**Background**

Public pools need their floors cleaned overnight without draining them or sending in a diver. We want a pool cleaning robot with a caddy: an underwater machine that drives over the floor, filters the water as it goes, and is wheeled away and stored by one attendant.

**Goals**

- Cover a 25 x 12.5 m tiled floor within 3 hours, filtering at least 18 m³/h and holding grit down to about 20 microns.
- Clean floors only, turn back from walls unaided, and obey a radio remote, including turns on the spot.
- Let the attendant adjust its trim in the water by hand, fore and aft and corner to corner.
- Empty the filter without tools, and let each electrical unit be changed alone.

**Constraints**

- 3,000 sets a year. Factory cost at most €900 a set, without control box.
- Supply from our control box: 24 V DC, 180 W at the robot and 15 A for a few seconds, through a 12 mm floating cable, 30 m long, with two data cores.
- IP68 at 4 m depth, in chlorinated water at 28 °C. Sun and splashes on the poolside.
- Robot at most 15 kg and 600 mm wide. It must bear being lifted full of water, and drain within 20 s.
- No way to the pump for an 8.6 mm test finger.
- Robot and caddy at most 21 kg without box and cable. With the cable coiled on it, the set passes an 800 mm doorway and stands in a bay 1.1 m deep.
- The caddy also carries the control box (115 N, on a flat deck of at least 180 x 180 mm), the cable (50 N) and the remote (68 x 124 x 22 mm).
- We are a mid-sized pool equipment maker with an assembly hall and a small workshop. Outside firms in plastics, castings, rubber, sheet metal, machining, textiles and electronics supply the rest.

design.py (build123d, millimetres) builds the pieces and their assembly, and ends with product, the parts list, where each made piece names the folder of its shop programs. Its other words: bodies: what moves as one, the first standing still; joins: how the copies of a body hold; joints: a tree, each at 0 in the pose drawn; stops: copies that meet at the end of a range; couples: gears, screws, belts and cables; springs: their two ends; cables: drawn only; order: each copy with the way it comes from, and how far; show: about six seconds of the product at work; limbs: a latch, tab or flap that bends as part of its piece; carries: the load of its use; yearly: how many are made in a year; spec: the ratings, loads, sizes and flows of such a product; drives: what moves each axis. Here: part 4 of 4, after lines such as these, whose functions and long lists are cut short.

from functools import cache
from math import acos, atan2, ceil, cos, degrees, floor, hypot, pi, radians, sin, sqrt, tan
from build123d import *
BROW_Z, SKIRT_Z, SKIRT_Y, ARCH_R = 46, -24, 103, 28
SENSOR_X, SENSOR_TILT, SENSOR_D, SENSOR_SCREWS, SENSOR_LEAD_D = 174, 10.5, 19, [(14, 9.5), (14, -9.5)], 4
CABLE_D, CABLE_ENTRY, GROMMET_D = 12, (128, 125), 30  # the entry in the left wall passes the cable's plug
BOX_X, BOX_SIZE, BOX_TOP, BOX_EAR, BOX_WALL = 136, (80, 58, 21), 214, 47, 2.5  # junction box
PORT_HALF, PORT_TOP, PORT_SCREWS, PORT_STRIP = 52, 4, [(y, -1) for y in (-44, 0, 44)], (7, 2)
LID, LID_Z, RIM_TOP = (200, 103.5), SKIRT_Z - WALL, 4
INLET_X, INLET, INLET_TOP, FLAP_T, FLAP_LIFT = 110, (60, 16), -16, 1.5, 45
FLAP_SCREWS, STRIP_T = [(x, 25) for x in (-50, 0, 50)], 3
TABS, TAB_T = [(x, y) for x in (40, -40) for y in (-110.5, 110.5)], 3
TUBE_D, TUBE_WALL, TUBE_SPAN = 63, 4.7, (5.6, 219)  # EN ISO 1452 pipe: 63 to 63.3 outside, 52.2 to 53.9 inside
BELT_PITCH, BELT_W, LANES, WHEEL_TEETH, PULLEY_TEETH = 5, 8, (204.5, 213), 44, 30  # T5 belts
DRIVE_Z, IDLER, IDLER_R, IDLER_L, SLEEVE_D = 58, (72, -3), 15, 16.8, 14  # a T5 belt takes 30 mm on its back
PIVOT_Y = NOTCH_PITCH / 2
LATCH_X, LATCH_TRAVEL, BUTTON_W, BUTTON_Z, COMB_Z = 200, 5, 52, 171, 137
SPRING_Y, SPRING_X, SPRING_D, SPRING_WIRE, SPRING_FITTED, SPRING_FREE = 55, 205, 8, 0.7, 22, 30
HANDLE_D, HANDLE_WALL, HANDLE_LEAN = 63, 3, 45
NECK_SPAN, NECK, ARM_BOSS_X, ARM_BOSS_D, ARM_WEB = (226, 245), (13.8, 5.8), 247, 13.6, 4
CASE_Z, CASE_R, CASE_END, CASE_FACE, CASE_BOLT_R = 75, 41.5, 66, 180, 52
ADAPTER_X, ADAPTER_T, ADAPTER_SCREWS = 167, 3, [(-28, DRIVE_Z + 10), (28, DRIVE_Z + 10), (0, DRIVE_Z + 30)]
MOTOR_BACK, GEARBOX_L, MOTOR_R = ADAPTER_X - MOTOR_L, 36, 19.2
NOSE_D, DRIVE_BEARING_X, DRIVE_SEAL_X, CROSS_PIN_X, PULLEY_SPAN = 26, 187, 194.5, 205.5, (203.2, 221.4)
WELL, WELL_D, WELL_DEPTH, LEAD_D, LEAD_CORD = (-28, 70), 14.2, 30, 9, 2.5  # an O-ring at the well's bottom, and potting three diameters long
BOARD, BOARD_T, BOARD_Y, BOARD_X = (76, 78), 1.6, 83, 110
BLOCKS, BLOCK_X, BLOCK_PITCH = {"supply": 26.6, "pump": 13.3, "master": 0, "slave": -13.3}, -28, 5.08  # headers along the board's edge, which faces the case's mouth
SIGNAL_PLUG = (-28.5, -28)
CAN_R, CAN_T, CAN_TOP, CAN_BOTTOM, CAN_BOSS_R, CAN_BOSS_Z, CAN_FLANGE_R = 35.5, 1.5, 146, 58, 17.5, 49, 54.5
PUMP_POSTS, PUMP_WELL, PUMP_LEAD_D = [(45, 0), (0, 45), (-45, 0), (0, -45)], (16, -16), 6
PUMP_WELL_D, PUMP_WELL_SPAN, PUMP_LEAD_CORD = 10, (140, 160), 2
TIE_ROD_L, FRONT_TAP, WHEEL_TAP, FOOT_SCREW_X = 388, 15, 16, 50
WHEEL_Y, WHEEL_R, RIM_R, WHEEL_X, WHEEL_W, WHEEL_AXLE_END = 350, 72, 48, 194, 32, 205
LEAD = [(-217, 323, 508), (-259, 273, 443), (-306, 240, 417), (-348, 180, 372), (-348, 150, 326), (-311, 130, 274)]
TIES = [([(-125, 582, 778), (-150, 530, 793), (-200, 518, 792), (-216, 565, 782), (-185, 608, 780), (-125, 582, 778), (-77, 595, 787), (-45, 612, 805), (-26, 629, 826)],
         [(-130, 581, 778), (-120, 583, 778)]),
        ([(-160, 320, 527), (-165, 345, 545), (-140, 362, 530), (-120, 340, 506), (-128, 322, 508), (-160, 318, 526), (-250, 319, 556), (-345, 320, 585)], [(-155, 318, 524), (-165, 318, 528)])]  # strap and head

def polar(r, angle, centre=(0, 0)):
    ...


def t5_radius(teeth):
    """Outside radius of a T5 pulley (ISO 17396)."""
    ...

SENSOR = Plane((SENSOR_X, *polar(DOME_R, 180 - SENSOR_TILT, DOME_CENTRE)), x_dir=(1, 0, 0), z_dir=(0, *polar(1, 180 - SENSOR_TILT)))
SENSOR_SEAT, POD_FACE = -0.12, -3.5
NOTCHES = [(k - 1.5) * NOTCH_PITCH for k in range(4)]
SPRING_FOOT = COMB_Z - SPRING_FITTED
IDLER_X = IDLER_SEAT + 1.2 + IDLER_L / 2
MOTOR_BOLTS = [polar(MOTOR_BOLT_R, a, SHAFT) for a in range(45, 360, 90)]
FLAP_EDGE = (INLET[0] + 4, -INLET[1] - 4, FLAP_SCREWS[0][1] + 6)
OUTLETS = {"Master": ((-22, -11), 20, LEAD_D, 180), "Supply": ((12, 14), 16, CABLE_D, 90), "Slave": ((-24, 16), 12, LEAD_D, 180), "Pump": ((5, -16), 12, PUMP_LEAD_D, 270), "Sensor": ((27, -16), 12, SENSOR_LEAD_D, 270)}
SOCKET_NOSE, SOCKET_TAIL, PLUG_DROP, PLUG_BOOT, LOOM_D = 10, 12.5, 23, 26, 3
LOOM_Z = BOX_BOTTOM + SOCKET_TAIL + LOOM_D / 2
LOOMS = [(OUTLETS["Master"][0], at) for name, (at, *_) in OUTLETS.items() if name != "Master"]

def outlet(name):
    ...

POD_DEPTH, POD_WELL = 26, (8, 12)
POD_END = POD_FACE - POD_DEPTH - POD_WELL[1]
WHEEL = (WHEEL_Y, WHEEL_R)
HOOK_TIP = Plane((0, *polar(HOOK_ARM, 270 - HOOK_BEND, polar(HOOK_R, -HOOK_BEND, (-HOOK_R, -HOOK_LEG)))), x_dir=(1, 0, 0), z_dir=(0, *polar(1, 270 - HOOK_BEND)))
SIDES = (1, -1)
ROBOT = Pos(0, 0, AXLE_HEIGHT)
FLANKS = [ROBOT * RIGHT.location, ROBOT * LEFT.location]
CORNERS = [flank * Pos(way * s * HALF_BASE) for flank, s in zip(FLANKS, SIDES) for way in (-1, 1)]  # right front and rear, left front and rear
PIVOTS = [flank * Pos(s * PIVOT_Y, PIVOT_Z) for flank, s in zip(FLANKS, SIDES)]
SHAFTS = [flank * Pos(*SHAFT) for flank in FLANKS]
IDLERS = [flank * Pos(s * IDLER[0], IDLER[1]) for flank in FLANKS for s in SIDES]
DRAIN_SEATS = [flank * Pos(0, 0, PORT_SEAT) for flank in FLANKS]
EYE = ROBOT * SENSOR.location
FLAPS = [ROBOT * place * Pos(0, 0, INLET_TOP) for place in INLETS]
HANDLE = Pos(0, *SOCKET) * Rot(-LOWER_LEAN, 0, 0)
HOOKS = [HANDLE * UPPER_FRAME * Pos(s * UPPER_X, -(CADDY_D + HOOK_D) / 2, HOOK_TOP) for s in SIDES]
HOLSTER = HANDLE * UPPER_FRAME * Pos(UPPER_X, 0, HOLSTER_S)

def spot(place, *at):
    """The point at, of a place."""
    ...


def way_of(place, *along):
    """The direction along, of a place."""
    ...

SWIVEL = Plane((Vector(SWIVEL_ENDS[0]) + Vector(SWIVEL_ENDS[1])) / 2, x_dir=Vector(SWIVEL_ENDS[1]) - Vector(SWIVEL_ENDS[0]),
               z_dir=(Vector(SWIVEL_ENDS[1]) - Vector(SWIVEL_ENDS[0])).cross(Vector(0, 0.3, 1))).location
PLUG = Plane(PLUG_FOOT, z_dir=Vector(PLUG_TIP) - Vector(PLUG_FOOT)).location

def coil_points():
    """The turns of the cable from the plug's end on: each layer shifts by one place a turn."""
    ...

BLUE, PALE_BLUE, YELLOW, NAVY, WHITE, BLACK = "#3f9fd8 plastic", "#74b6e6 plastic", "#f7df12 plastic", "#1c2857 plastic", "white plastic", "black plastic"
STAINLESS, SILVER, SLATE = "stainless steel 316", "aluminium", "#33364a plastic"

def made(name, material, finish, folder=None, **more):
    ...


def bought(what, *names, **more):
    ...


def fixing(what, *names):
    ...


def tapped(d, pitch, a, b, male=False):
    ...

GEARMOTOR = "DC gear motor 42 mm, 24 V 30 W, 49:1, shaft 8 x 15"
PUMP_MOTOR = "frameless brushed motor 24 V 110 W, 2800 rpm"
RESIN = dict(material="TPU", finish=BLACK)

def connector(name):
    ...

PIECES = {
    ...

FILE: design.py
    **made("Propeller", "PA6-GF30", BLACK), **made("Outlet duct", "ABS", WHITE), **made("Pump screen", "PP", WHITE, flexible=True),
    **made("Base frame", "ABS", BLUE), **made("Lid tab", "PA6", WHITE), **made("Bottom lid", "PP", BLUE), **made("Inlet flap", "rubber EPDM", "black rubber"), **made("Flap strip", "acetal (POM)", WHITE),
    **made("Pocket float", "foam", WHITE), **made("H float", "foam", WHITE), **made("Bag wire", STAINLESS, STAINLESS), **made("Bag bar", "PP", WHITE),
    **made("Filter bag", "felt", "white felt"), **made("Bag end", "felt", "white felt"), **made("Bag clip", "PP", BLUE),
    **made("Junction box", "ABS", BLACK), **made("Sensor pod", "ABS", BLACK), **made("Sensor window", "PC", "#14161c plastic"), **made("Swivel half", "ASA", PALE_BLUE),
    **made("Right rail", "PP", NAVY), **made("Left rail", "PP", NAVY), **made("Front rod", "stainless steel 303", "stainless steel 304"), **made("Rear tube", "aluminium 6063-T6", SILVER),
    **made("Wheel axle", "stainless steel 303", "stainless steel 304"), **made("Wheel hub", "PP", WHITE), **made("Tyre", "TPE", "black rubber"),
    **made("Caddy handle", "aluminium 6063-T6", SILVER), **made("Cable hook", "aluminium 6061-T6", SILVER), **made("Shelf", "aluminium 5052-H32", "#7d8188 paint"),
    **made("Shelf pin", "aluminium 6061-T6", SILVER), **made("Holster", "ABS", SLATE), **made("Holster clamp", "ABS", SLATE),
    # Set, pulley, motor, rod, shelf and wheel screws and the dome nuts go on with thread-locker; the other nuts lock by their inserts.
    **fixing("TAPPING 4.2x13", "Upper cover screw", "Lower cover screw", "Plate screw", "Drive screw", "Duct screw", "Frame screw", "Float screw"),
    **fixing("TAPPING 3.5x13", "Support screw", "Adapter screw", "Case screw", "Flap screw", "Box screw", "Clip screw"),
    **fixing("TAPPING 3.5x19", "Outlet screw"), **fixing("TAPPING 3.5x9.5", "Foot screw"), **fixing("TAPPING 2.9x13", "Holster screw"), **fixing("TAPPING 2.9x9.5", "Sensor screw", "Swivel screw", "Drain screw"),
    **bought("countersunk tapping screw 2.9 x 13", "Keeper screw", material=STAINLESS, finish=STAINLESS, grams=1, threads=[tapped(2.9, -1.1, (0, 0, -1.7), (0, 0, -13), True)]),
    **fixing("ISO7045 M4x8", "Pulley screw"), **fixing("ISO7045 M4x10", "Shelf screw"), **fixing("ISO7045 M4x12", "Can screw"), **fixing("ISO7045 M4x16", "Tab screw"),
    **fixing("ISO7045 M5x40", "Hook screw"), **fixing("ISO7045 M6x16", "Rod screw"), **fixing("ISO4762 M4x10", "Motor screw"), **fixing("ISO10642 M5x45", "Socket screw"),
    **fixing("ISO4017 M8x16", "Wheel bolt"), **fixing("ISO4026 M4x5", "Set screw"), **fixing("ISO2338 3x20", "Drive pin"), **fixing(f"ROD M6x{TIE_ROD_L}", "Tie rod"),
    **fixing("ISO10511 M4", "Can nut", "Tab nut"), **fixing("ISO7040 M5", "Propeller nut", "Socket nut", "Hook nut"), **fixing("ISO7040 M6", "Roller nut"), **fixing("DIN1587 M6", "Dome nut"),
    **bought("carriage bolt DIN 603, M6 x 35", "Roller bolt", material=STAINLESS, finish=STAINLESS, grams=11, threads=[tapped(6, 1, (0, 0, -17), (0, 0, -35), True)]),
    **fixing("DIN6799 9", "Axle clip"), **fixing("DIN6799 5", "Pin clip"), **bought("NYLON M12", "Thrust washer", "Wheel spacer"), **bought("NYLON M6", "Pin washer"),
    **fixing("ISO7089 M6", "Propeller washer"), **bought("wave washer for a 608 bearing, 15.8 x 21.7 x 0.3", "Wave washer", material="stainless spring steel 301", finish=STAINLESS, grams=0.4, flexible=True),
    **bought("penny washer 4.3 x 20 x 1.2", "Float washer", material=STAINLESS, finish=STAINLESS, grams=3), **bought("large washer 8.4 x 24 x 2", "Wheel washer", material=STAINLESS, finish=STAINLESS, grams=6),
    **bought("large washer 6.4 x 18 x 1.6", "Rail washer", "Roller washer", material=STAINLESS, finish=STAINLESS, grams=3),
    **bought("BEARING 6801", "Drive bearing inner", "Drive bearing outer"), **bought("BEARING 608", "Pump bearing inner", "Pump bearing outer"),
    **bought("ORING 86x2.5", "Case O-ring", material="rubber NBR"), **bought("ORING 80x2.5", "Can O-ring", material="rubber NBR"),
    **bought("ORING 9x2.5", "Lead O-ring", material="rubber NBR"), **bought("ORING 6x2", "Pump lead O-ring", material="rubber NBR"),
    **bought("twin-lip shaft seal 10 x 19 x 7, NBR", "Drive seal", material="rubber NBR", finish="black rubber", grams=3),
    **bought("twin-lip shaft seal 8 x 19 x 7, NBR", "Pump seal", material="rubber NBR", finish="black rubber", grams=3),
    **bought("toothed belt T5-510, 8 wide, corded polyurethane", "Belt", material="TPU", finish=BLUE, grams=10),
    **bought(GEARMOTOR, "Gearmotor", material="steel", finish="zinc steel", grams=520, threads=[tapped(4, 0.7, (*at, ADAPTER_X), (*at, ADAPTER_X - 9)) for at in MOTOR_BOLTS]),
    **bought(GEARMOTOR, "Gearmotor output", material="steel", finish="steel", grams=13),

    **bought(PUMP_MOTOR, "Pump stator", material="ferrite", finish="dark grey paint", grams=450), **bought(PUMP_MOTOR, "Pump armature", material="steel", finish="copper", grams=760),
    **bought("brush plate with two carbon brushes, 24 V 8 A", "Brush gear", material="bakelite", finish="brown plastic", grams=25),
    **bought("elastic polyurethane potting of a drive lead", "Lead potting", grams=3, **RESIN), **bought("elastic polyurethane potting of the pump lead", "Pump potting", grams=1, **RESIN),
    **bought("elastic polyurethane potting of the sensor lead", "Sensor potting", grams=0.5, **RESIN), **bought("elastic polyurethane potting of the junction box", "Box potting", grams=60, **RESIN),
    **{piece: entry for name in OUTLETS for piece, entry in connector(name).items()},
    **bought("keyed motor plug, 2 blade receptacles, 10 A", "Motor plug", material="PA6", finish=WHITE, grams=2),
    **bought("infrared reflex sensor module 5 V, 18 mm, potted", "Infrared sensor", material="ABS", finish=BLACK, grams=8),
    **bought("split cable grommet 12 x 30, EPDM", "Grommet", material="rubber EPDM", finish="black rubber", grams=9), **bought("P-clip 11 mm, nylon", "P-clip", material="PA6", finish=WHITE, grams=2),
    **bought("stop collar 18 x 13, nylon, moulded on the floating cable", "Cable collar", material="PA6", finish=PALE_BLUE, grams=2),
    **bought("elastic cord 5 mm, EPDM in a polyester sleeve", "Bag hem", material="rubber EPDM", finish="white rubber", grams=22),
    **bought("cable tie 4.8 x 450", "Screen tie", material="PA6", finish=WHITE, grams=2, flexible=True),
    **bought("ribbed end cap for 18 x 1.5 tube", "Hook cap", material="LDPE", finish=BLACK, grams=2),
    **bought("keyed cable plug, 4 pins, 16 A, IP67", "Cable plug", material="PA6", finish=BLACK, grams=45),
    **bought("radio remote control, 6 keys, 433 MHz", "Remote control", material="ABS", finish="#dfe6f0 plastic", grams=95),
}


def some(name, count, first=1):
    return [f"{name}-{k}" for k in range(first, first + count)]


def each(k, *names):
    return [f"{name}-{k}" for name in names]


def share(name, count, k):
    """The copies that belong to the kth flank."""
    return some(name, count, count * (k - 1) + 1)


FLANK_NAMES, WHEEL_NAMES = ["right", "left"], ["right front", "right rear", "left front", "left rear"]
IDLER_NAMES = ["right rear", "right front", "left front", "left rear"]
BELT_OF = [2, 1, 3, 4]  # the belt and the stepped roller of each wheel tube
ROLLER = ("Wheel tube", "Brush", "Tube end", "Tube plug", "Tube bush", "Guide bush")
SHELL = {"Dome": 1, "Outlet cap": 1, "Outlet screw": 4, "Keeper screw": 2, "Upper cover": 2, "Upper cover screw": 8, "Latch spring": 4, "Lower cover": 2, "Lower cover screw": 4, "Cover plug": 4, "Side plate": 2,
         "Plate screw": 8, "Plate bush": 4, "Axle": 2, "Thrust washer": 4, "Axle clip": 4, "Centre support": 2, "Support screw": 4, "Track": 2, "Belt": 4, "Drive bearing outer": 2, "Drive seal": 2,
         "Gearmotor": 2, "Motor adapter": 2, "Motor screw": 8, "Adapter screw": 6, "Drive cover": 2, "Case O-ring": 2, "Drive case": 2, "Case screw": 12, "Lead potting": 2, "Drive screw": 8,
         "Controller board": 1, "Motor can": 1, "Bearing cup": 1, "Wave washer": 1, "Pump stator": 1, "Brush gear": 1, "Pump bearing outer": 2, "Pump cap": 1, "Pump seal": 1, "Can O-ring": 1, "Pump potting": 1,
         "Can screw": 4, "Can nut": 4, "Outlet duct": 1, "Duct screw": 4, "Pump screen": 1, "Screen tie": 2, "Base frame": 1, "Frame screw": 4, "Tab screw": 4, "Tab nut": 4, "Bottom lid": 1,
         "Inlet flap": 2, "Flap strip": 2, "Flap screw": 6, "Pocket float": 1, "H float": 1, "Float washer": 2, "Float screw": 2, "Bag wire": 4, "Bag bar": 2, "Filter bag": 1, "Bag end": 2, "Bag clip": 2,
         "Junction box": 1, "Box potting": 1, "Box screw": 2, "Sensor pod": 1, "Infrared sensor": 1, "Sensor window": 1, "Sensor screw": 2, "Sensor potting": 1, "Grommet": 1, "P-clip": 2, "Clip screw": 2, "Cable collar": 1,
         "Drain flap": 2, "Drain strip": 2, "Drain screw": 6, "Roller sleeve": 4, "Roller bolt": 4, "Roller washer": 4, "Roller nut": 4, "Motor plug": 2, "Heat pad": 2, "Lead O-ring": 2, "Pump lead O-ring": 1,
         "Bag hem": 1, **{f"{name} {half}": 1 for name in OUTLETS for half in ("socket", "plug")}}
BODIES = {
    "caddy": ["Right rail-1", "Left rail-1"],
    "robot": [copy for name, count in SHELL.items() for copy in some(name, count)],
    "pump rotor": each(1, "Pump shaft", "Pump armature", "Propeller washer", "Propeller", "Propeller nut") + some("Pump bearing inner", 2),
    "sliders": [copy for k in (1, 2) for copy in each(k, "Slider", "Clevis pin", "Pin washer", "Pin clip")],
    "handle": some("Handle arm", 2) + ["Handle tube-1"],
    **{f"{name} pulley": each(k, "Pulley", "Pulley cover", "Pulley screw", "Drive pin", "Drive shaft", "Set screw", "Drive bearing inner", "Gearmotor output") for k, name in enumerate(FLANK_NAMES, 1)},
    **{f"{name} roller": each(k, *ROLLER) for k, name in enumerate(WHEEL_NAMES, 1)},
    **{f"{name} stepped roller": each(k, "Stepped roller") for k, name in enumerate(IDLER_NAMES, 1)},
    **{f"{name} latch": each(k, "Latch") for k, name in enumerate(FLANK_NAMES, 1)},
    **{f"tab {k}": each(k, "Lid tab") for k in range(1, 5)},
    **{f"{name} caddy wheel": each(k, "Wheel hub", "Tyre") for k, name in enumerate(FLANK_NAMES, 1)},
    "plug": ["Cable plug-1"],
    "swivel": some("Swivel half", 2) + some("Swivel screw", 2),
}


def join(how, a, b, count=1, per=1):
    """Each copy of a is joined to a copy of b, which takes per of them."""
    return [[f"{a}-{k + 1}", f"{b}-{k // per + 1}", how] for k in range(count)]


JOINS = [
    *join("glue", "Handle arm", "Handle tube", 2, 2), *join("press", "Cover plug", "Lower cover", 4, 2), *join("press", "Plate bush", "Side plate", 4, 2),
    *join("glue", "Brush", "Wheel tube", 4),  # hook-and-loop tape holds each brush, so that it peels off in place
    *join("glue", "Tube end", "Wheel tube", 4), *join("glue", "Tube plug", "Wheel tube", 4), *join("press", "Tube bush", "Tube plug", 4), *join("press", "Guide bush", "Tube end", 4),
    *join("press", "Drive pin", "Drive shaft", 2), *join("press", "Drive bearing inner", "Drive shaft", 2), *join("press", "Drive seal", "Drive cover", 2),
    *join("press", "Motor plug", "Gearmotor", 2), *join("glue", "Heat pad", "Gearmotor", 2), *join("glue", "Lead potting", "Drive case", 2), *join("glue", "Bearing cup", "Motor can"), *join("glue", "Pump stator", "Motor can"),
    *join("press", "Pump armature", "Pump shaft"), *join("press", "Pump bearing inner", "Pump shaft", 2, 2), *join("press", "Pump seal", "Pump cap"),
    *join("glue", "Pump potting", "Pump cap"), *join("tie", "Screen tie", "Pump screen", 2, 2),
    *join("press", "Bag wire", "Bottom lid", 4, 4), *join("press", "Bag wire", "Bag bar", 4, 2), *join("sew", "Bag end", "Filter bag", 2, 2), *join("sew", "Bag hem", "Filter bag"), *join("clamp", "Bag clip", "Filter bag", 2, 2),
    *join("glue", "Box potting", "Junction box"), *[[f"{name} socket-1", "Box potting-1", "glue"] for name in OUTLETS],
    *join("glue", "Infrared sensor", "Sensor pod"), *join("glue", "Sensor window", "Sensor pod"), *join("glue", "Sensor potting", "Sensor pod"),
    *join("snap", "Grommet", "Dome"), *join("overmould", "Tyre", "Wheel hub", 2), *join("press", "Hook cap", "Cable hook", 2), *join("clamp", "Holster", "Caddy handle"), *join("clamp", "Holster clamp", "Caddy handle"),
    *join("rests", "Remote control", "Holster"),
]

X, Y, Z, DOWN = [1, 0, 0], [0, 1, 0], [0, 0, 1], [0, 0, -1]
LIFT = 40  # from the rails of the caddy
UNLATCHED = {f"{name} latch": LATCH_TRAVEL for name in FLANK_NAMES}


def hinge(name, on, at, axis=X, moves=None, **more):
    return {"name": name, "type": "hinge", "on": on, "moves": moves or name, "at": at, "axis": axis, **more}


JOINTS = [
    {"name": "lift off", "type": "slide", "on": "caddy", "moves": "robot", "at": spot(ROBOT, 0, 0, 0), "axis": Z, "range": [0, LIFT], "loose": True},
    hinge("pump", "robot", spot(ROBOT, 0, 0, CAN_TOP), DOWN, "pump rotor"),
    *[hinge(f"{name} drive", "robot", spot(shaft, 0, 0, DRIVE_BEARING_X), X, f"{name} pulley") for name, shaft in zip(FLANK_NAMES, SHAFTS)],
    *[hinge(f"{name} roller", "robot", spot(corner, 0, 0, TUBE_SPAN[1])) for name, corner in zip(WHEEL_NAMES, CORNERS)],
    *[hinge(f"{name} stepped roller", "robot", spot(idler, 0, 0, IDLER_X)) for name, idler in zip(IDLER_NAMES, IDLERS)],
    *[{"name": f"{name} latch", "type": "slide", "on": "robot", "moves": f"{name} latch", "at": spot(flank, 0, BUTTON_Z, LATCH_X), "axis": DOWN, "range": [0, LATCH_TRAVEL]} for name, flank in zip(FLANK_NAMES, FLANKS)],
    {"name": "handle shift", "type": "slide", "on": "robot", "moves": "sliders", "at": spot(PIVOTS[0], 0, 0, 226), "axis": Y, "range": [NOTCHES[0] - PIVOT_Y, NOTCHES[-1] - PIVOT_Y], "after": UNLATCHED, "holds_by": ["Latch-1", "Slider-1"]},
    hinge("handle swing", "sliders", spot(PIVOTS[0], 0, 0, ARM_BOSS_X), X, "handle", range=[0, 2 * HANDLE_LEAN], holds_by="hand"),
    *[hinge(f"tab {k}", "robot", spot(ROBOT, *at, LID_Z), Z, holds_by=[f"Lid tab-{k}", "Base frame-1"]) for k, at in enumerate(TABS, 1)],
    *[hinge(f"{name} caddy wheel", "caddy", [s * WHEEL_X, *WHEEL]) for name, s in zip(FLANK_NAMES, SIDES)],
    {"name": "plug", "type": "ball", "on": "caddy", "moves": "plug", "at": spot(PLUG, 0, 0, 10), "axis": way_of(PLUG, *Z), "slack": True},
    hinge("swivel", "caddy", spot(SWIVEL, 0, 0, 0), way_of(SWIVEL, *X), slack=True),
]
STOPS = [{"joint": "handle swing", "at": at, "between": ["Handle arm-1", "Slider-1"]} for at in (0, 2 * HANDLE_LEAN)]
STOPS += [{"joint": "handle shift", "at": y - PIVOT_Y, "between": ["Slider-1", "Upper cover-1"]} for y in (NOTCHES[0], NOTCHES[-1])]
STOPS += [{"joint": f"{name} latch", "at": at, "between": each(k, "Latch", "Upper cover")} for k, name in enumerate(FLANK_NAMES, 1) for at in (0, LATCH_TRAVEL)]
COUPLES = [{"follows": f"{name} roller", "drive": f"{FLANK_NAMES[k // 2]} drive", "between": [f"Tube end-{k + 1}", f"Pulley-{k // 2 + 1}"], "belt": f"Belt-{BELT_OF[k]}", "ratio": PULLEY_TEETH / WHEEL_TEETH}
           for k, name in enumerate(WHEEL_NAMES)]
# No belt is crossed: a stepped roller runs on its belt's back, and so turns the other way
COUPLES += [{"follows": f"{name} stepped roller", "drive": f"{FLANK_NAMES[k // 2]} drive", "between": [f"Stepped roller-{k + 1}", f"Pulley-{k // 2 + 1}"], "belt": f"Belt-{k + 1}", "crossed": True,
             "ratio": -round(t5_radius(PULLEY_TEETH) / (IDLER_R + 0.5), 2)}
            for k, name in enumerate(IDLER_NAMES)]
COUPLES += [{"follows": f"{name} rear roller", "drive": f"{name} front roller", "between": [f"Tube end-{2 * k}", f"Tube end-{2 * k - 1}"], "belt": f"Track-{k}", "ratio": 1} for k, name in enumerate(FLANK_NAMES, 1)]
SPRINGS = [{"copy": f"Latch spring-{2 * k + n + 1}", "from": ["robot", spot(flank, s * SPRING_Y, SPRING_FOOT, SPRING_X)], "to": [f"{name} latch", spot(flank, s * SPRING_Y, COMB_Z, SPRING_X)]}
           for k, (name, flank) in enumerate(zip(FLANK_NAMES, FLANKS)) for n, s in enumerate(SIDES)]
FLAP_ROOT = FLAP_SCREWS[0][1] - 6
LIMBS = [{"name": f"flap {k}", "of": f"Inlet flap-{k}", "box": [[-FLAP_EDGE[0] - 1, FLAP_EDGE[1] - 1, -1], [FLAP_EDGE[0] + 1, FLAP_ROOT, FLAP_T + 1]],
          "at": spot(place, 0, FLAP_ROOT, FLAP_T), "axis": way_of(place, -1, 0, 0), "range": [0, FLAP_LIFT]} for k, place in enumerate(FLAPS, 1)]
DRAIN_ROOT = PORT_SCREWS[0][1] - PORT_STRIP[0] / 2 - 1
LIMBS += [{"name": f"drain {k}", "of": f"Drain flap-{k}", "box": [[-PORT_HALF - 1, SKIRT_Z - 1, -1], [PORT_HALF + 1, DRAIN_ROOT, FLAP_T + 1]],
           "at": spot(seat, 0, DRAIN_ROOT, FLAP_T), "axis": way_of(seat, -1, 0, 0), "range": [0, FLAP_LIFT]} for k, seat in enumerate(DRAIN_SEATS, 1)]


def run(d, finish, *points, place=ROBOT):
    """A cable through points of the robot."""
    return {"d": d, "finish": finish, "through": [["robot", spot(place, *p)] for p in points]}


WELL_END, HEADER_X, HEADER_Z = CASE_END + WELL_DEPTH + 2.5, BOARD_X + BOARD[0] / 2, BOARD_Y + BOARD_T + 4.4
MOTOR_PLUG, HEADER_PIN_X = (MOTOR_BACK - 4, DRIVE_Z + 12), BOARD_X - BLOCK_X + 2


def core(k, y, finish):
    """The kth core of the master's lead: from its well under the board, and round the board's edge to its header. It is long enough to reach out of the case's mouth."""
    start, side = polar(2.8, 52 * k, WELL), polar(4, 52 * k, WELL)
    turn = [(HEADER_X + 10, WELL[0] + 6, 80), (HEADER_X + 13, y - 10, 87)] if y > WELL[0] + 22 else [(HEADER_X + 10, side[0], 77), (HEADER_X + 13, (side[0] + y) / 2, 83)]
    return run(2, finish, (WELL_END - 2.5, *start), (WELL_END + 6, *start), (HEADER_X - 20, *side), (HEADER_X, *side), *turn, (HEADER_X + 7, y, HEADER_Z), (HEADER_X, y, HEADER_Z), (HEADER_PIN_X, y, HEADER_Z))


def boot(name):
    """Where a lead leaves its plug."""
    return spot(Pos(BOX_X, 0) * outlet(name), PLUG_BOOT, 0, -PLUG_DROP)


ENTRY_Y, ENTRY_Z = CABLE_ENTRY
JACKET, POLES = "#74b6e6 rubber", [(1, "red rubber"), (-1, "black rubber")]
PLUG_END = [spot(PLUG, 0, 0, -12), [-140, 322, 478], [-205, 318, 425], [-295, 300, 392], [-385, 345, 480], [-404, 450, 640], [-412, 545, 765]]
THROUGH_SWIVEL = [spot(SWIVEL, -80, -7, 0), *[spot(SWIVEL, x, 0, 0) for x in (-60, -45, 0, 45, 60)], spot(SWIVEL, 78, -4, 0), [-165, 610, 810], [-128, 555, 735]]
INTO_ROBOT = [(x, ENTRY_Y, ENTRY_Z) for x in (-255, -215, -190, -160, -120)] + [(-40, 126, 131), (45, 113, 155), (80, 105, 163), (115, 95, 168), (138, 78, 170), (147, 55, 170), boot("Supply")]


def hung(points):
    return [["caddy", list(p)] for p in points]


# The swivel turns on the floating cable, and the plug hangs on its end.
FLOATING_CABLE = {"d": CABLE_D, "finish": JACKET, "through": [["plug", spot(PLUG, 0, 0, 20)], *hung(PLUG_END + THROUGH_SWIVEL + coil_points()[2:] + LEAD[:3]),
                                                              *[["robot", list(p)] for p in LEAD[3:]], *run(CABLE_D, JACKET, *INTO_ROBOT)["through"]]}
COIL_TIES = [{"d": d, "finish": BLACK, "through": hung(points)} for strap, head in TIES for d, points in ((5, strap), (11, head))]
HEADER_CORES = [(s * BLOCK_PITCH / 2 - BLOCKS[block], finish) for block in ("supply", "pump", "slave") for s, finish in POLES] + [(-SIGNAL_PLUG[1], "grey rubber")]

# Rails: 24 V DC from the control box (mains fuse, off button, timer, radio receiver; left out) through the plug, two 2.5 mm2 cores of the floating cable, the junction
#   box and the master lead to J1 and its 10 A slow fuse. The box's 180 W transformer gives 7.5 A without end, 15 A for seconds and 45 A into a short, which opens that
#   fuse; it is wound 3 V high for the cable's drop. The box's off button cuts the 24 V, and so all drives. 5 V, 0.1 A, from step-down module U2.
# Right gearmotor: 1.3 A, 3.2 A peak; bridge U4, J3, two wires and the motor plug. Left gearmotor: the same; bridge U5, J4, master lead, junction box, slave lead, motor plug.
#   Each bridge reports its current: after 0.5 s at the peak the robot backs off.
# Pump: 4.6 A, 14 A peak; switch Q1 with its diode and shunt, J2, master lead, junction box, pump lead. It is ramped up alone, before the tracks start, so that the rail
#   carries 7.3 A in the run, 11.1 A with both tracks at their peak, and never more than 14.1 A. Its current tells the robot when it is out of water.
# Infrared sensor: 5 V, 30 mA behind resettable fuse F2; J5, master lead, junction box, sensor lead. Commands: RS-485, U3, J5 and two 0.5 mm2 cores of the floating cable.
# Two tilt switches on the board tell when either end climbs: the robot cleans floors, and backs off a wall. There are no brakes, encoders or fans.
CABLES = [
    FLOATING_CABLE,
    *COIL_TIES,
    run(LEAD_D, "black rubber", boot("Master"), (74, -16, 166), (65, -21, 153), (57, -26, 135), (45, -28, 117), (37, -29, 98), (44, -28, 79), (62, *WELL), (CASE_END + 9, *WELL), (WELL_END, *WELL)),
    run(LEAD_D, "black rubber", boot("Slave"), (73, 20, 166), (63, 28, 152), (50, 40, 130), (30, 48, 108), (5, 50, 92), (-24, 44, 77), (-50, 30, 70.5),
        *[(-x, -WELL[0], WELL[1]) for x in (CASE_END, CASE_END + 9, WELL_END)]),
    run(PUMP_LEAD_D, "black rubber", boot("Pump"), (136, -58, 171), (120, -68, 173), (95, -68, 175), (70, -62, 176), (52, -51, 176), (39, -39, 176), (26, -26, 175), (18, -18, 167),
        *[(*PUMP_WELL, z) for z in (PUMP_WELL_SPAN[1], 150, 134)]),
    run(SENSOR_LEAD_D, "black rubber", boot("Sensor"), (164, -70, 169), (166, -100, 156), (169, -116, 120), (171, -116, 95), (173, -119, 74),
        *[spot(SENSOR.location, 0, 0, z) for z in (POD_END - 8, POD_END, POD_FACE - POD_DEPTH + 2.4)]),
    *[run(LOOM_D, "grey rubber", *[(BOX_X + x, y, LOOM_Z) for x, y in loom]) for loom in LOOMS],
    *[core(k, y, finish) for k, (y, finish) in enumerate(HEADER_CORES)],
    # The motors' wires are long enough for their plugs to be pulled with the case off.
    *[run(2, finish, *[(x, s * BLOCK_PITCH / 2, HEADER_Z) for x in (HEADER_PIN_X, HEADER_X)], (155, s * 4, HEADER_Z), (160, s * 11, 84), (154, s * 18, 78), (130, s * 18, 77), (95, s * 16, 78), (82, s * 11, 79),
          (MOTOR_PLUG[0] + 1, s * 9, 76), (MOTOR_PLUG[0], s * 9, MOTOR_PLUG[1])) for s, finish in POLES],
    *[run(2, finish, (WELL[0] + s * 2, WELL[1], WELL_END - 2.5), (WELL[0] + s * 2, WELL[1] + 1, 112), (s * 2 - 25, 80, 145), (s * 3 - 15, 90, 158), (s * 5, 93, 146), (s * 9, 86, 110), (s * 9, 81, 83),
          (s * 9, 77, MOTOR_PLUG[0] + 1), (s * 9, *MOTOR_PLUG[::-1]), place=FLANKS[1]) for s, finish in POLES],
]


def put(*copies, way=Z, travel=30, **more):
    return {"put": [c for item in copies for c in ([item] if isinstance(item, str) else item)], "from": list(way), "travel": travel, **more}


def start(*copies):
    return {"put": list(copies)}


def laid(how, *copies):
    return [{"put": [copy], "in_place": how} for copy in copies]


def group(name, *steps):
    return {"group": name, "steps": list(steps)}


def drive_unit(k):
    out, inward = way_of(FLANKS[k - 1], *Z), way_of(FLANKS[k - 1], *DOWN)
    board = [put("Controller board-1", way=out, travel=110)] if k == 1 else []
    return [group(f"drive {k}", start(f"Drive cover-{k}"), put(f"Case O-ring-{k}", way=inward),
                  group(f"shaft {k}", start(f"Drive shaft-{k}"), put(each(k, "Drive bearing outer", "Drive bearing inner"), way=out, travel=40)),
                  group(f"motor {k}", start(*each(k, "Gearmotor", "Gearmotor output")), put(f"Motor adapter-{k}", way=out), put(share("Motor screw", 4, k), way=out), put(f"@shaft {k}", way=out), put(f"Set screw-{k}")),
                  put(f"@motor {k}", way=inward, travel=70), put(share("Adapter screw", 3, k), way=inward, travel=120), put(f"Drive seal-{k}", way=out), put(f"Drive pin-{k}", way=Y),
                  put(f"Heat pad-{k}", way=DOWN), put(f"Motor plug-{k}", way=inward),
                  group(f"case {k}", start(f"Drive case-{k}"), put(f"Lead O-ring-{k}", way=inward, travel=40), *laid("poured", f"Lead potting-{k}"), *board),
                  put(f"@case {k}", way=inward, travel=120), put(share("Case screw", 6, k), way=out)),
            {"put": [f"@drive {k}"], "path": [[28 * v for v in inward], [0, 0, -190]]}, put(share("Drive screw", 4, k), way=out)]


def side_wall(k):
    """The drain and the stepped rollers, whose nuts stay slack until the belts are on."""
    out, inward = way_of(FLANKS[k - 1], *Z), way_of(FLANKS[k - 1], *DOWN)
    return [put(f"Drain flap-{k}", way=out), put(f"Drain strip-{k}", way=out), put(share("Drain screw", 3, k), way=out), put(share("Roller bolt", 2, k), way=inward, travel=40),
            *[put(share(name, 2, k), way=out, travel=40) for name in ("Roller sleeve", "Stepped roller", "Roller washer", "Roller nut")]]


def plug_in(name):
    y = OUTLETS[name][0][1]
    return {"put": [f"{name} plug-1"], "path": [[0, 0, -35], [0, (80 if y > 0 else -80) - y, 0], [0, 0, -200]]}


def handle_bracket(k):
    out, inward = way_of(FLANKS[k - 1], *Z), way_of(FLANKS[k - 1], *DOWN)
    return [group(f"bracket {k}",
                  start(f"Upper cover-{k}"), put(f"Slider-{k}", way=inward, travel=50), put(f"Handle arm-{k}", way=out), put(f"Clevis pin-{k}", way=out, travel=70), put(f"Pin washer-{k}", way=inward),
                  put(f"Pin clip-{k}", way=way_of(FLANKS[k - 1], -1, 0, 0), travel=12), put(f"Latch-{k}", way=inward, travel=45), put(share("Latch spring", 2, k), way=inward)),
            put(f"@bracket {k}", way=out, travel=60), put(share("Upper cover screw", 4, k), way=out, travel=40)]


def axle_set(k):
    steps = []
    for n in (k, k + 2):
        out, inward = way_of(CORNERS[n - 1], *Z), way_of(CORNERS[n - 1], *DOWN)
        steps += [group(f"roller {n}", start(f"Wheel tube-{n}"), put(f"Brush-{n}", way=out, travel=180), put(f"Tube plug-{n}", way=inward), put(f"Tube bush-{n}", way=inward),
                        put(f"Tube end-{n}", way=out), put(f"Guide bush-{n}", way=out)), put(f"@roller {n}", way=out, travel=280)]
    return [group(f"axle {k}", start(f"Axle-{k}"), *steps), put(f"@axle {k}", way=DOWN, travel=90)]


def flank_drive(k):
    out, inward = way_of(FLANKS[k - 1], *Z), way_of(FLANKS[k - 1], *DOWN)
    # belts and track are endless, and are slipped over their wheels from the side
    return [put(f"Pulley-{k}", way=out), *laid("wound", *share("Belt", 2, k), f"Track-{k}"), put(f"Pulley cover-{k}", way=out), put(f"Pulley screw-{k}", way=out),
            group(f"plate {k}", start(f"Side plate-{k}"), put(share("Plate bush", 2, k), way=inward)), put(f"@plate {k}", way=out, travel=70),
            put(share("Plate screw", 4, k), way=out, travel=60), put(share("Thrust washer", 2, k), way=out), put(share("Axle clip", 2, k), way=DOWN),
            put(f"Lower cover-{k}", way=out, travel=60), put(share("Lower cover screw", 2, k), way=out), put(share("Cover plug", 2, k), way=out)]


def caddy_side(k):
    out, inward = [SIDES[k - 1], 0, 0], [-SIDES[k - 1], 0, 0]
    front, back = way_of(HOOKS[0], 0, -1, 0), way_of(HOOKS[0], *Y)
    return [put(f"Rail washer-{k}", f"Rail washer-{k + 2}", way=out), put(f"Rod screw-{k}", way=out), put(f"Dome nut-{k}", way=out), put(f"Wheel spacer-{k}", way=out, travel=40), group(f"wheel {k}", start(f"Wheel hub-{k}"), *laid("poured", f"Tyre-{k}")),
            put(f"@wheel {k}", way=out, travel=50), put(f"Wheel washer-{k}", way=out), put(f"Wheel bolt-{k}", way=out), put(f"Socket screw-{k}", way=out, travel=50), put(f"Socket nut-{k}", way=inward),
            put(f"Shelf pin-{k}", way=inward), put(f"Cable hook-{k}", way=front), put(share("Hook screw", 2, k), way=front, travel=45), put(share("Hook nut", 2, k), way=back),
            put(f"Hook cap-{k}", way=way_of(HOOKS[0] * HOOK_TIP.location, *Z))]


PUMP = group("pump", start("Motor can-1"), put("Bearing cup-1", travel=110), put("Pump stator-1", travel=100),
             group("rotor", start("Pump shaft-1"), put("Pump armature-1", travel=160), put(each(1, "Pump bearing inner", "Pump bearing outer"), way=DOWN), put(each(2, "Pump bearing inner", "Pump bearing outer"), travel=80)),
             put("@rotor", travel=110), put("Wave washer-1", travel=80),
             group("cap", start("Pump cap-1"), put("Can O-ring-1", way=DOWN), put("Pump lead O-ring-1"), *laid("poured", "Pump potting-1"), put("Brush gear-1", way=DOWN)), put("@cap", travel=110),
             put(some("Can screw", 4)), put(some("Can nut", 4), way=DOWN), put("Pump seal-1", travel=70), put("Propeller washer-1"), put("Propeller-1"), put("Propeller nut-1"), put("Outlet duct-1", travel=40), put(some("Duct screw", 4), travel=50),
             *laid("wound", "Pump screen-1"), *laid("tied", *some("Screen tie", 2)))
FILTER = group("filter", start("Bottom lid-1"), put(some("Inlet flap", 2)), put(some("Flap strip", 2)), put(some("Flap screw", 6)), put("Pocket float-1", travel=50), put("H float-1", travel=50),
               put(some("Float washer", 2)), put(some("Float screw", 2)), put(some("Bag wire", 4), travel=40), put(some("Bag bar", 2)),
               group("bag", start("Filter bag-1"), put("Bag end-1", way=X), put("Bag end-2", way=[-1, 0, 0]), put("Bag hem-1", travel=180)), put("@bag", travel=180), put(some("Bag clip", 2)))
LEFTWARD = [-1, 0, 0]
ORDER = [
    start("Right rail-1"), put("Front rod-1", "Rear tube-1", way=LEFTWARD, travel=40), put("Left rail-1", way=LEFTWARD, travel=40),
    put("Tie rod-1", "Wheel axle-1", way=X, travel=420), put("Caddy handle-1", way=way_of(HANDLE, *Z), travel=70),
    *caddy_side(1), *caddy_side(2), put("Shelf-1"), put(some("Shelf screw", 2)), put(some("Foot screw", 2)), put("Holster-1", way=way_of(HOLSTER, 0, -1, 0), travel=40),
    put("Holster clamp-1", way=way_of(HOLSTER, *Y)), put(some("Holster screw", 2), way=way_of(HOLSTER, *Y)), put("Remote control-1", way=way_of(HOLSTER, *Z), travel=75),
    group("robot", start("Dome-1"),
          group("sensor", start("Sensor pod-1"), put("Infrared sensor-1", way=way_of(EYE, *Z)), put("Sensor window-1", way=way_of(EYE, *Z)), *laid("poured", "Sensor potting-1")),
          put("@sensor", way=way_of(EYE, *DOWN)), put(some("Sensor screw", 2), way=way_of(EYE, *Z)), put("Grommet-1", way=LEFTWARD),
          group("junction", start("Junction box-1"), put([f"{name} socket-1" for name in OUTLETS], travel=40), *laid("poured", "Box potting-1")), put("@junction", way=DOWN, travel=240), put(some("Box screw", 2), way=DOWN),
          put(some("P-clip", 2), way=DOWN, travel=100), put("Cable collar-1", way=DOWN, travel=100), put(some("Clip screw", 2), way=DOWN), *side_wall(1), *side_wall(2), *drive_unit(1), *drive_unit(2),
          *handle_bracket(1), put("Handle tube-1", way=LEFTWARD, travel=45), *handle_bracket(2), PUMP, put("@pump", way=DOWN, travel=260), put(some("Keeper screw", 2)),
          *[plug_in(name) for name in ("Master", "Slave", "Supply", "Sensor", "Pump")], put("Outlet cap-1"), put(some("Outlet screw", 4)),
          group("frame", start("Base frame-1"), put(some("Tab nut", 4), travel=80), put(some("Centre support", 2), way=DOWN), put(some("Support screw", 4), way=DOWN)),
          put("@frame", way=DOWN, travel=90), put(some("Frame screw", 4), way=DOWN), *axle_set(1), *axle_set(2), *flank_drive(1), *flank_drive(2),
          FILTER, put("@filter", way=DOWN, travel=200), put(some("Lid tab", 4), way=DOWN), put(some("Tab screw", 4), way=DOWN)),
    put("@robot", travel=40),
    put("Cable plug-1", way=way_of(PLUG, *Z)), group("swivel", start("Swivel half-1"), put("Cable collar-2", way=way_of(SWIVEL, *DOWN)), put("Swivel half-2", way=way_of(SWIVEL, *DOWN)), put("Swivel screw-1", way=way_of(SWIVEL, *Z)), put("Swivel screw-2", way=way_of(SWIVEL, *DOWN))),
    put("@swivel"),
]

DRIVE_RPM, PUMP_RPM = 94, 2800  # the brushes turn at 64 rpm, and so run about 17 m a minute


def working(seconds, pump, right, left, **more):
    """A stretch of the cleaning run; the motors' angles are in turns."""
    return {"move": {"pump": 360 * pump, "right drive": 360 * right, "left drive": 360 * left, **more}, "seconds": seconds, "steady": True}


SHOW = [{"move": {"lift off": LIFT, "handle swing": HANDLE_LEAN, "flap 1": FLAP_LIFT, "flap 2": FLAP_LIFT}, "seconds": 0.8},
        working(1.6, 5, 2, 2, **{"handle swing": 0}), working(1, 8, 3, 1), working(1.8, 14, 1, -1, **{"handle swing": 2 * HANDLE_LEAN}),
        {"move": {"handle swing": 0, "flap 1": 0, "flap 2": 0, "drain 1": FLAP_LIFT, "drain 2": FLAP_LIFT}, "seconds": 0.7}, {"move": {"lift off": 0, "drain 1": 0, "drain 2": 0}, "seconds": 0.4}]
product = {
    "name": "Pool cleaning robot with caddy",
    "yearly": 3000,
    "pieces": PIECES,
    "bodies": BODIES,
    "joins": JOINS,
    "joints": JOINTS,
    "stops": STOPS,
    "couples": COUPLES,
    "springs": SPRINGS,
    "limbs": LIMBS,
    "drives": [{"joint": f"{name} drive", "by": each(k, "Gearmotor", "Gearmotor output"), "rated": 1.8, "peak": 4, "speed": 6 * DRIVE_RPM} for k, name in enumerate(FLANK_NAMES, 1)]
    + [{"joint": "pump", "by": ["Pump stator-1", "Pump armature-1"], "rated": 0.3, "peak": 0.9, "speed": 6 * PUMP_RPM}],
    "cables": CABLES,
    "order": ORDER,
    "show": SHOW,
    "carries": [{"on": ["Shelf-1"], "newtons": 115}],  # the control box
    "spec": {"grams": 18500, "volts": 24, "watts": 180, "ip": 68, "depth_m": 4,
             "loads": [{"on": "Handle tube-1", "newtons": 360, "way": Z}, {"on": "Cable hook-2", "newtons": 50, "way": DOWN}]},  # the flooded robot; the cable
}
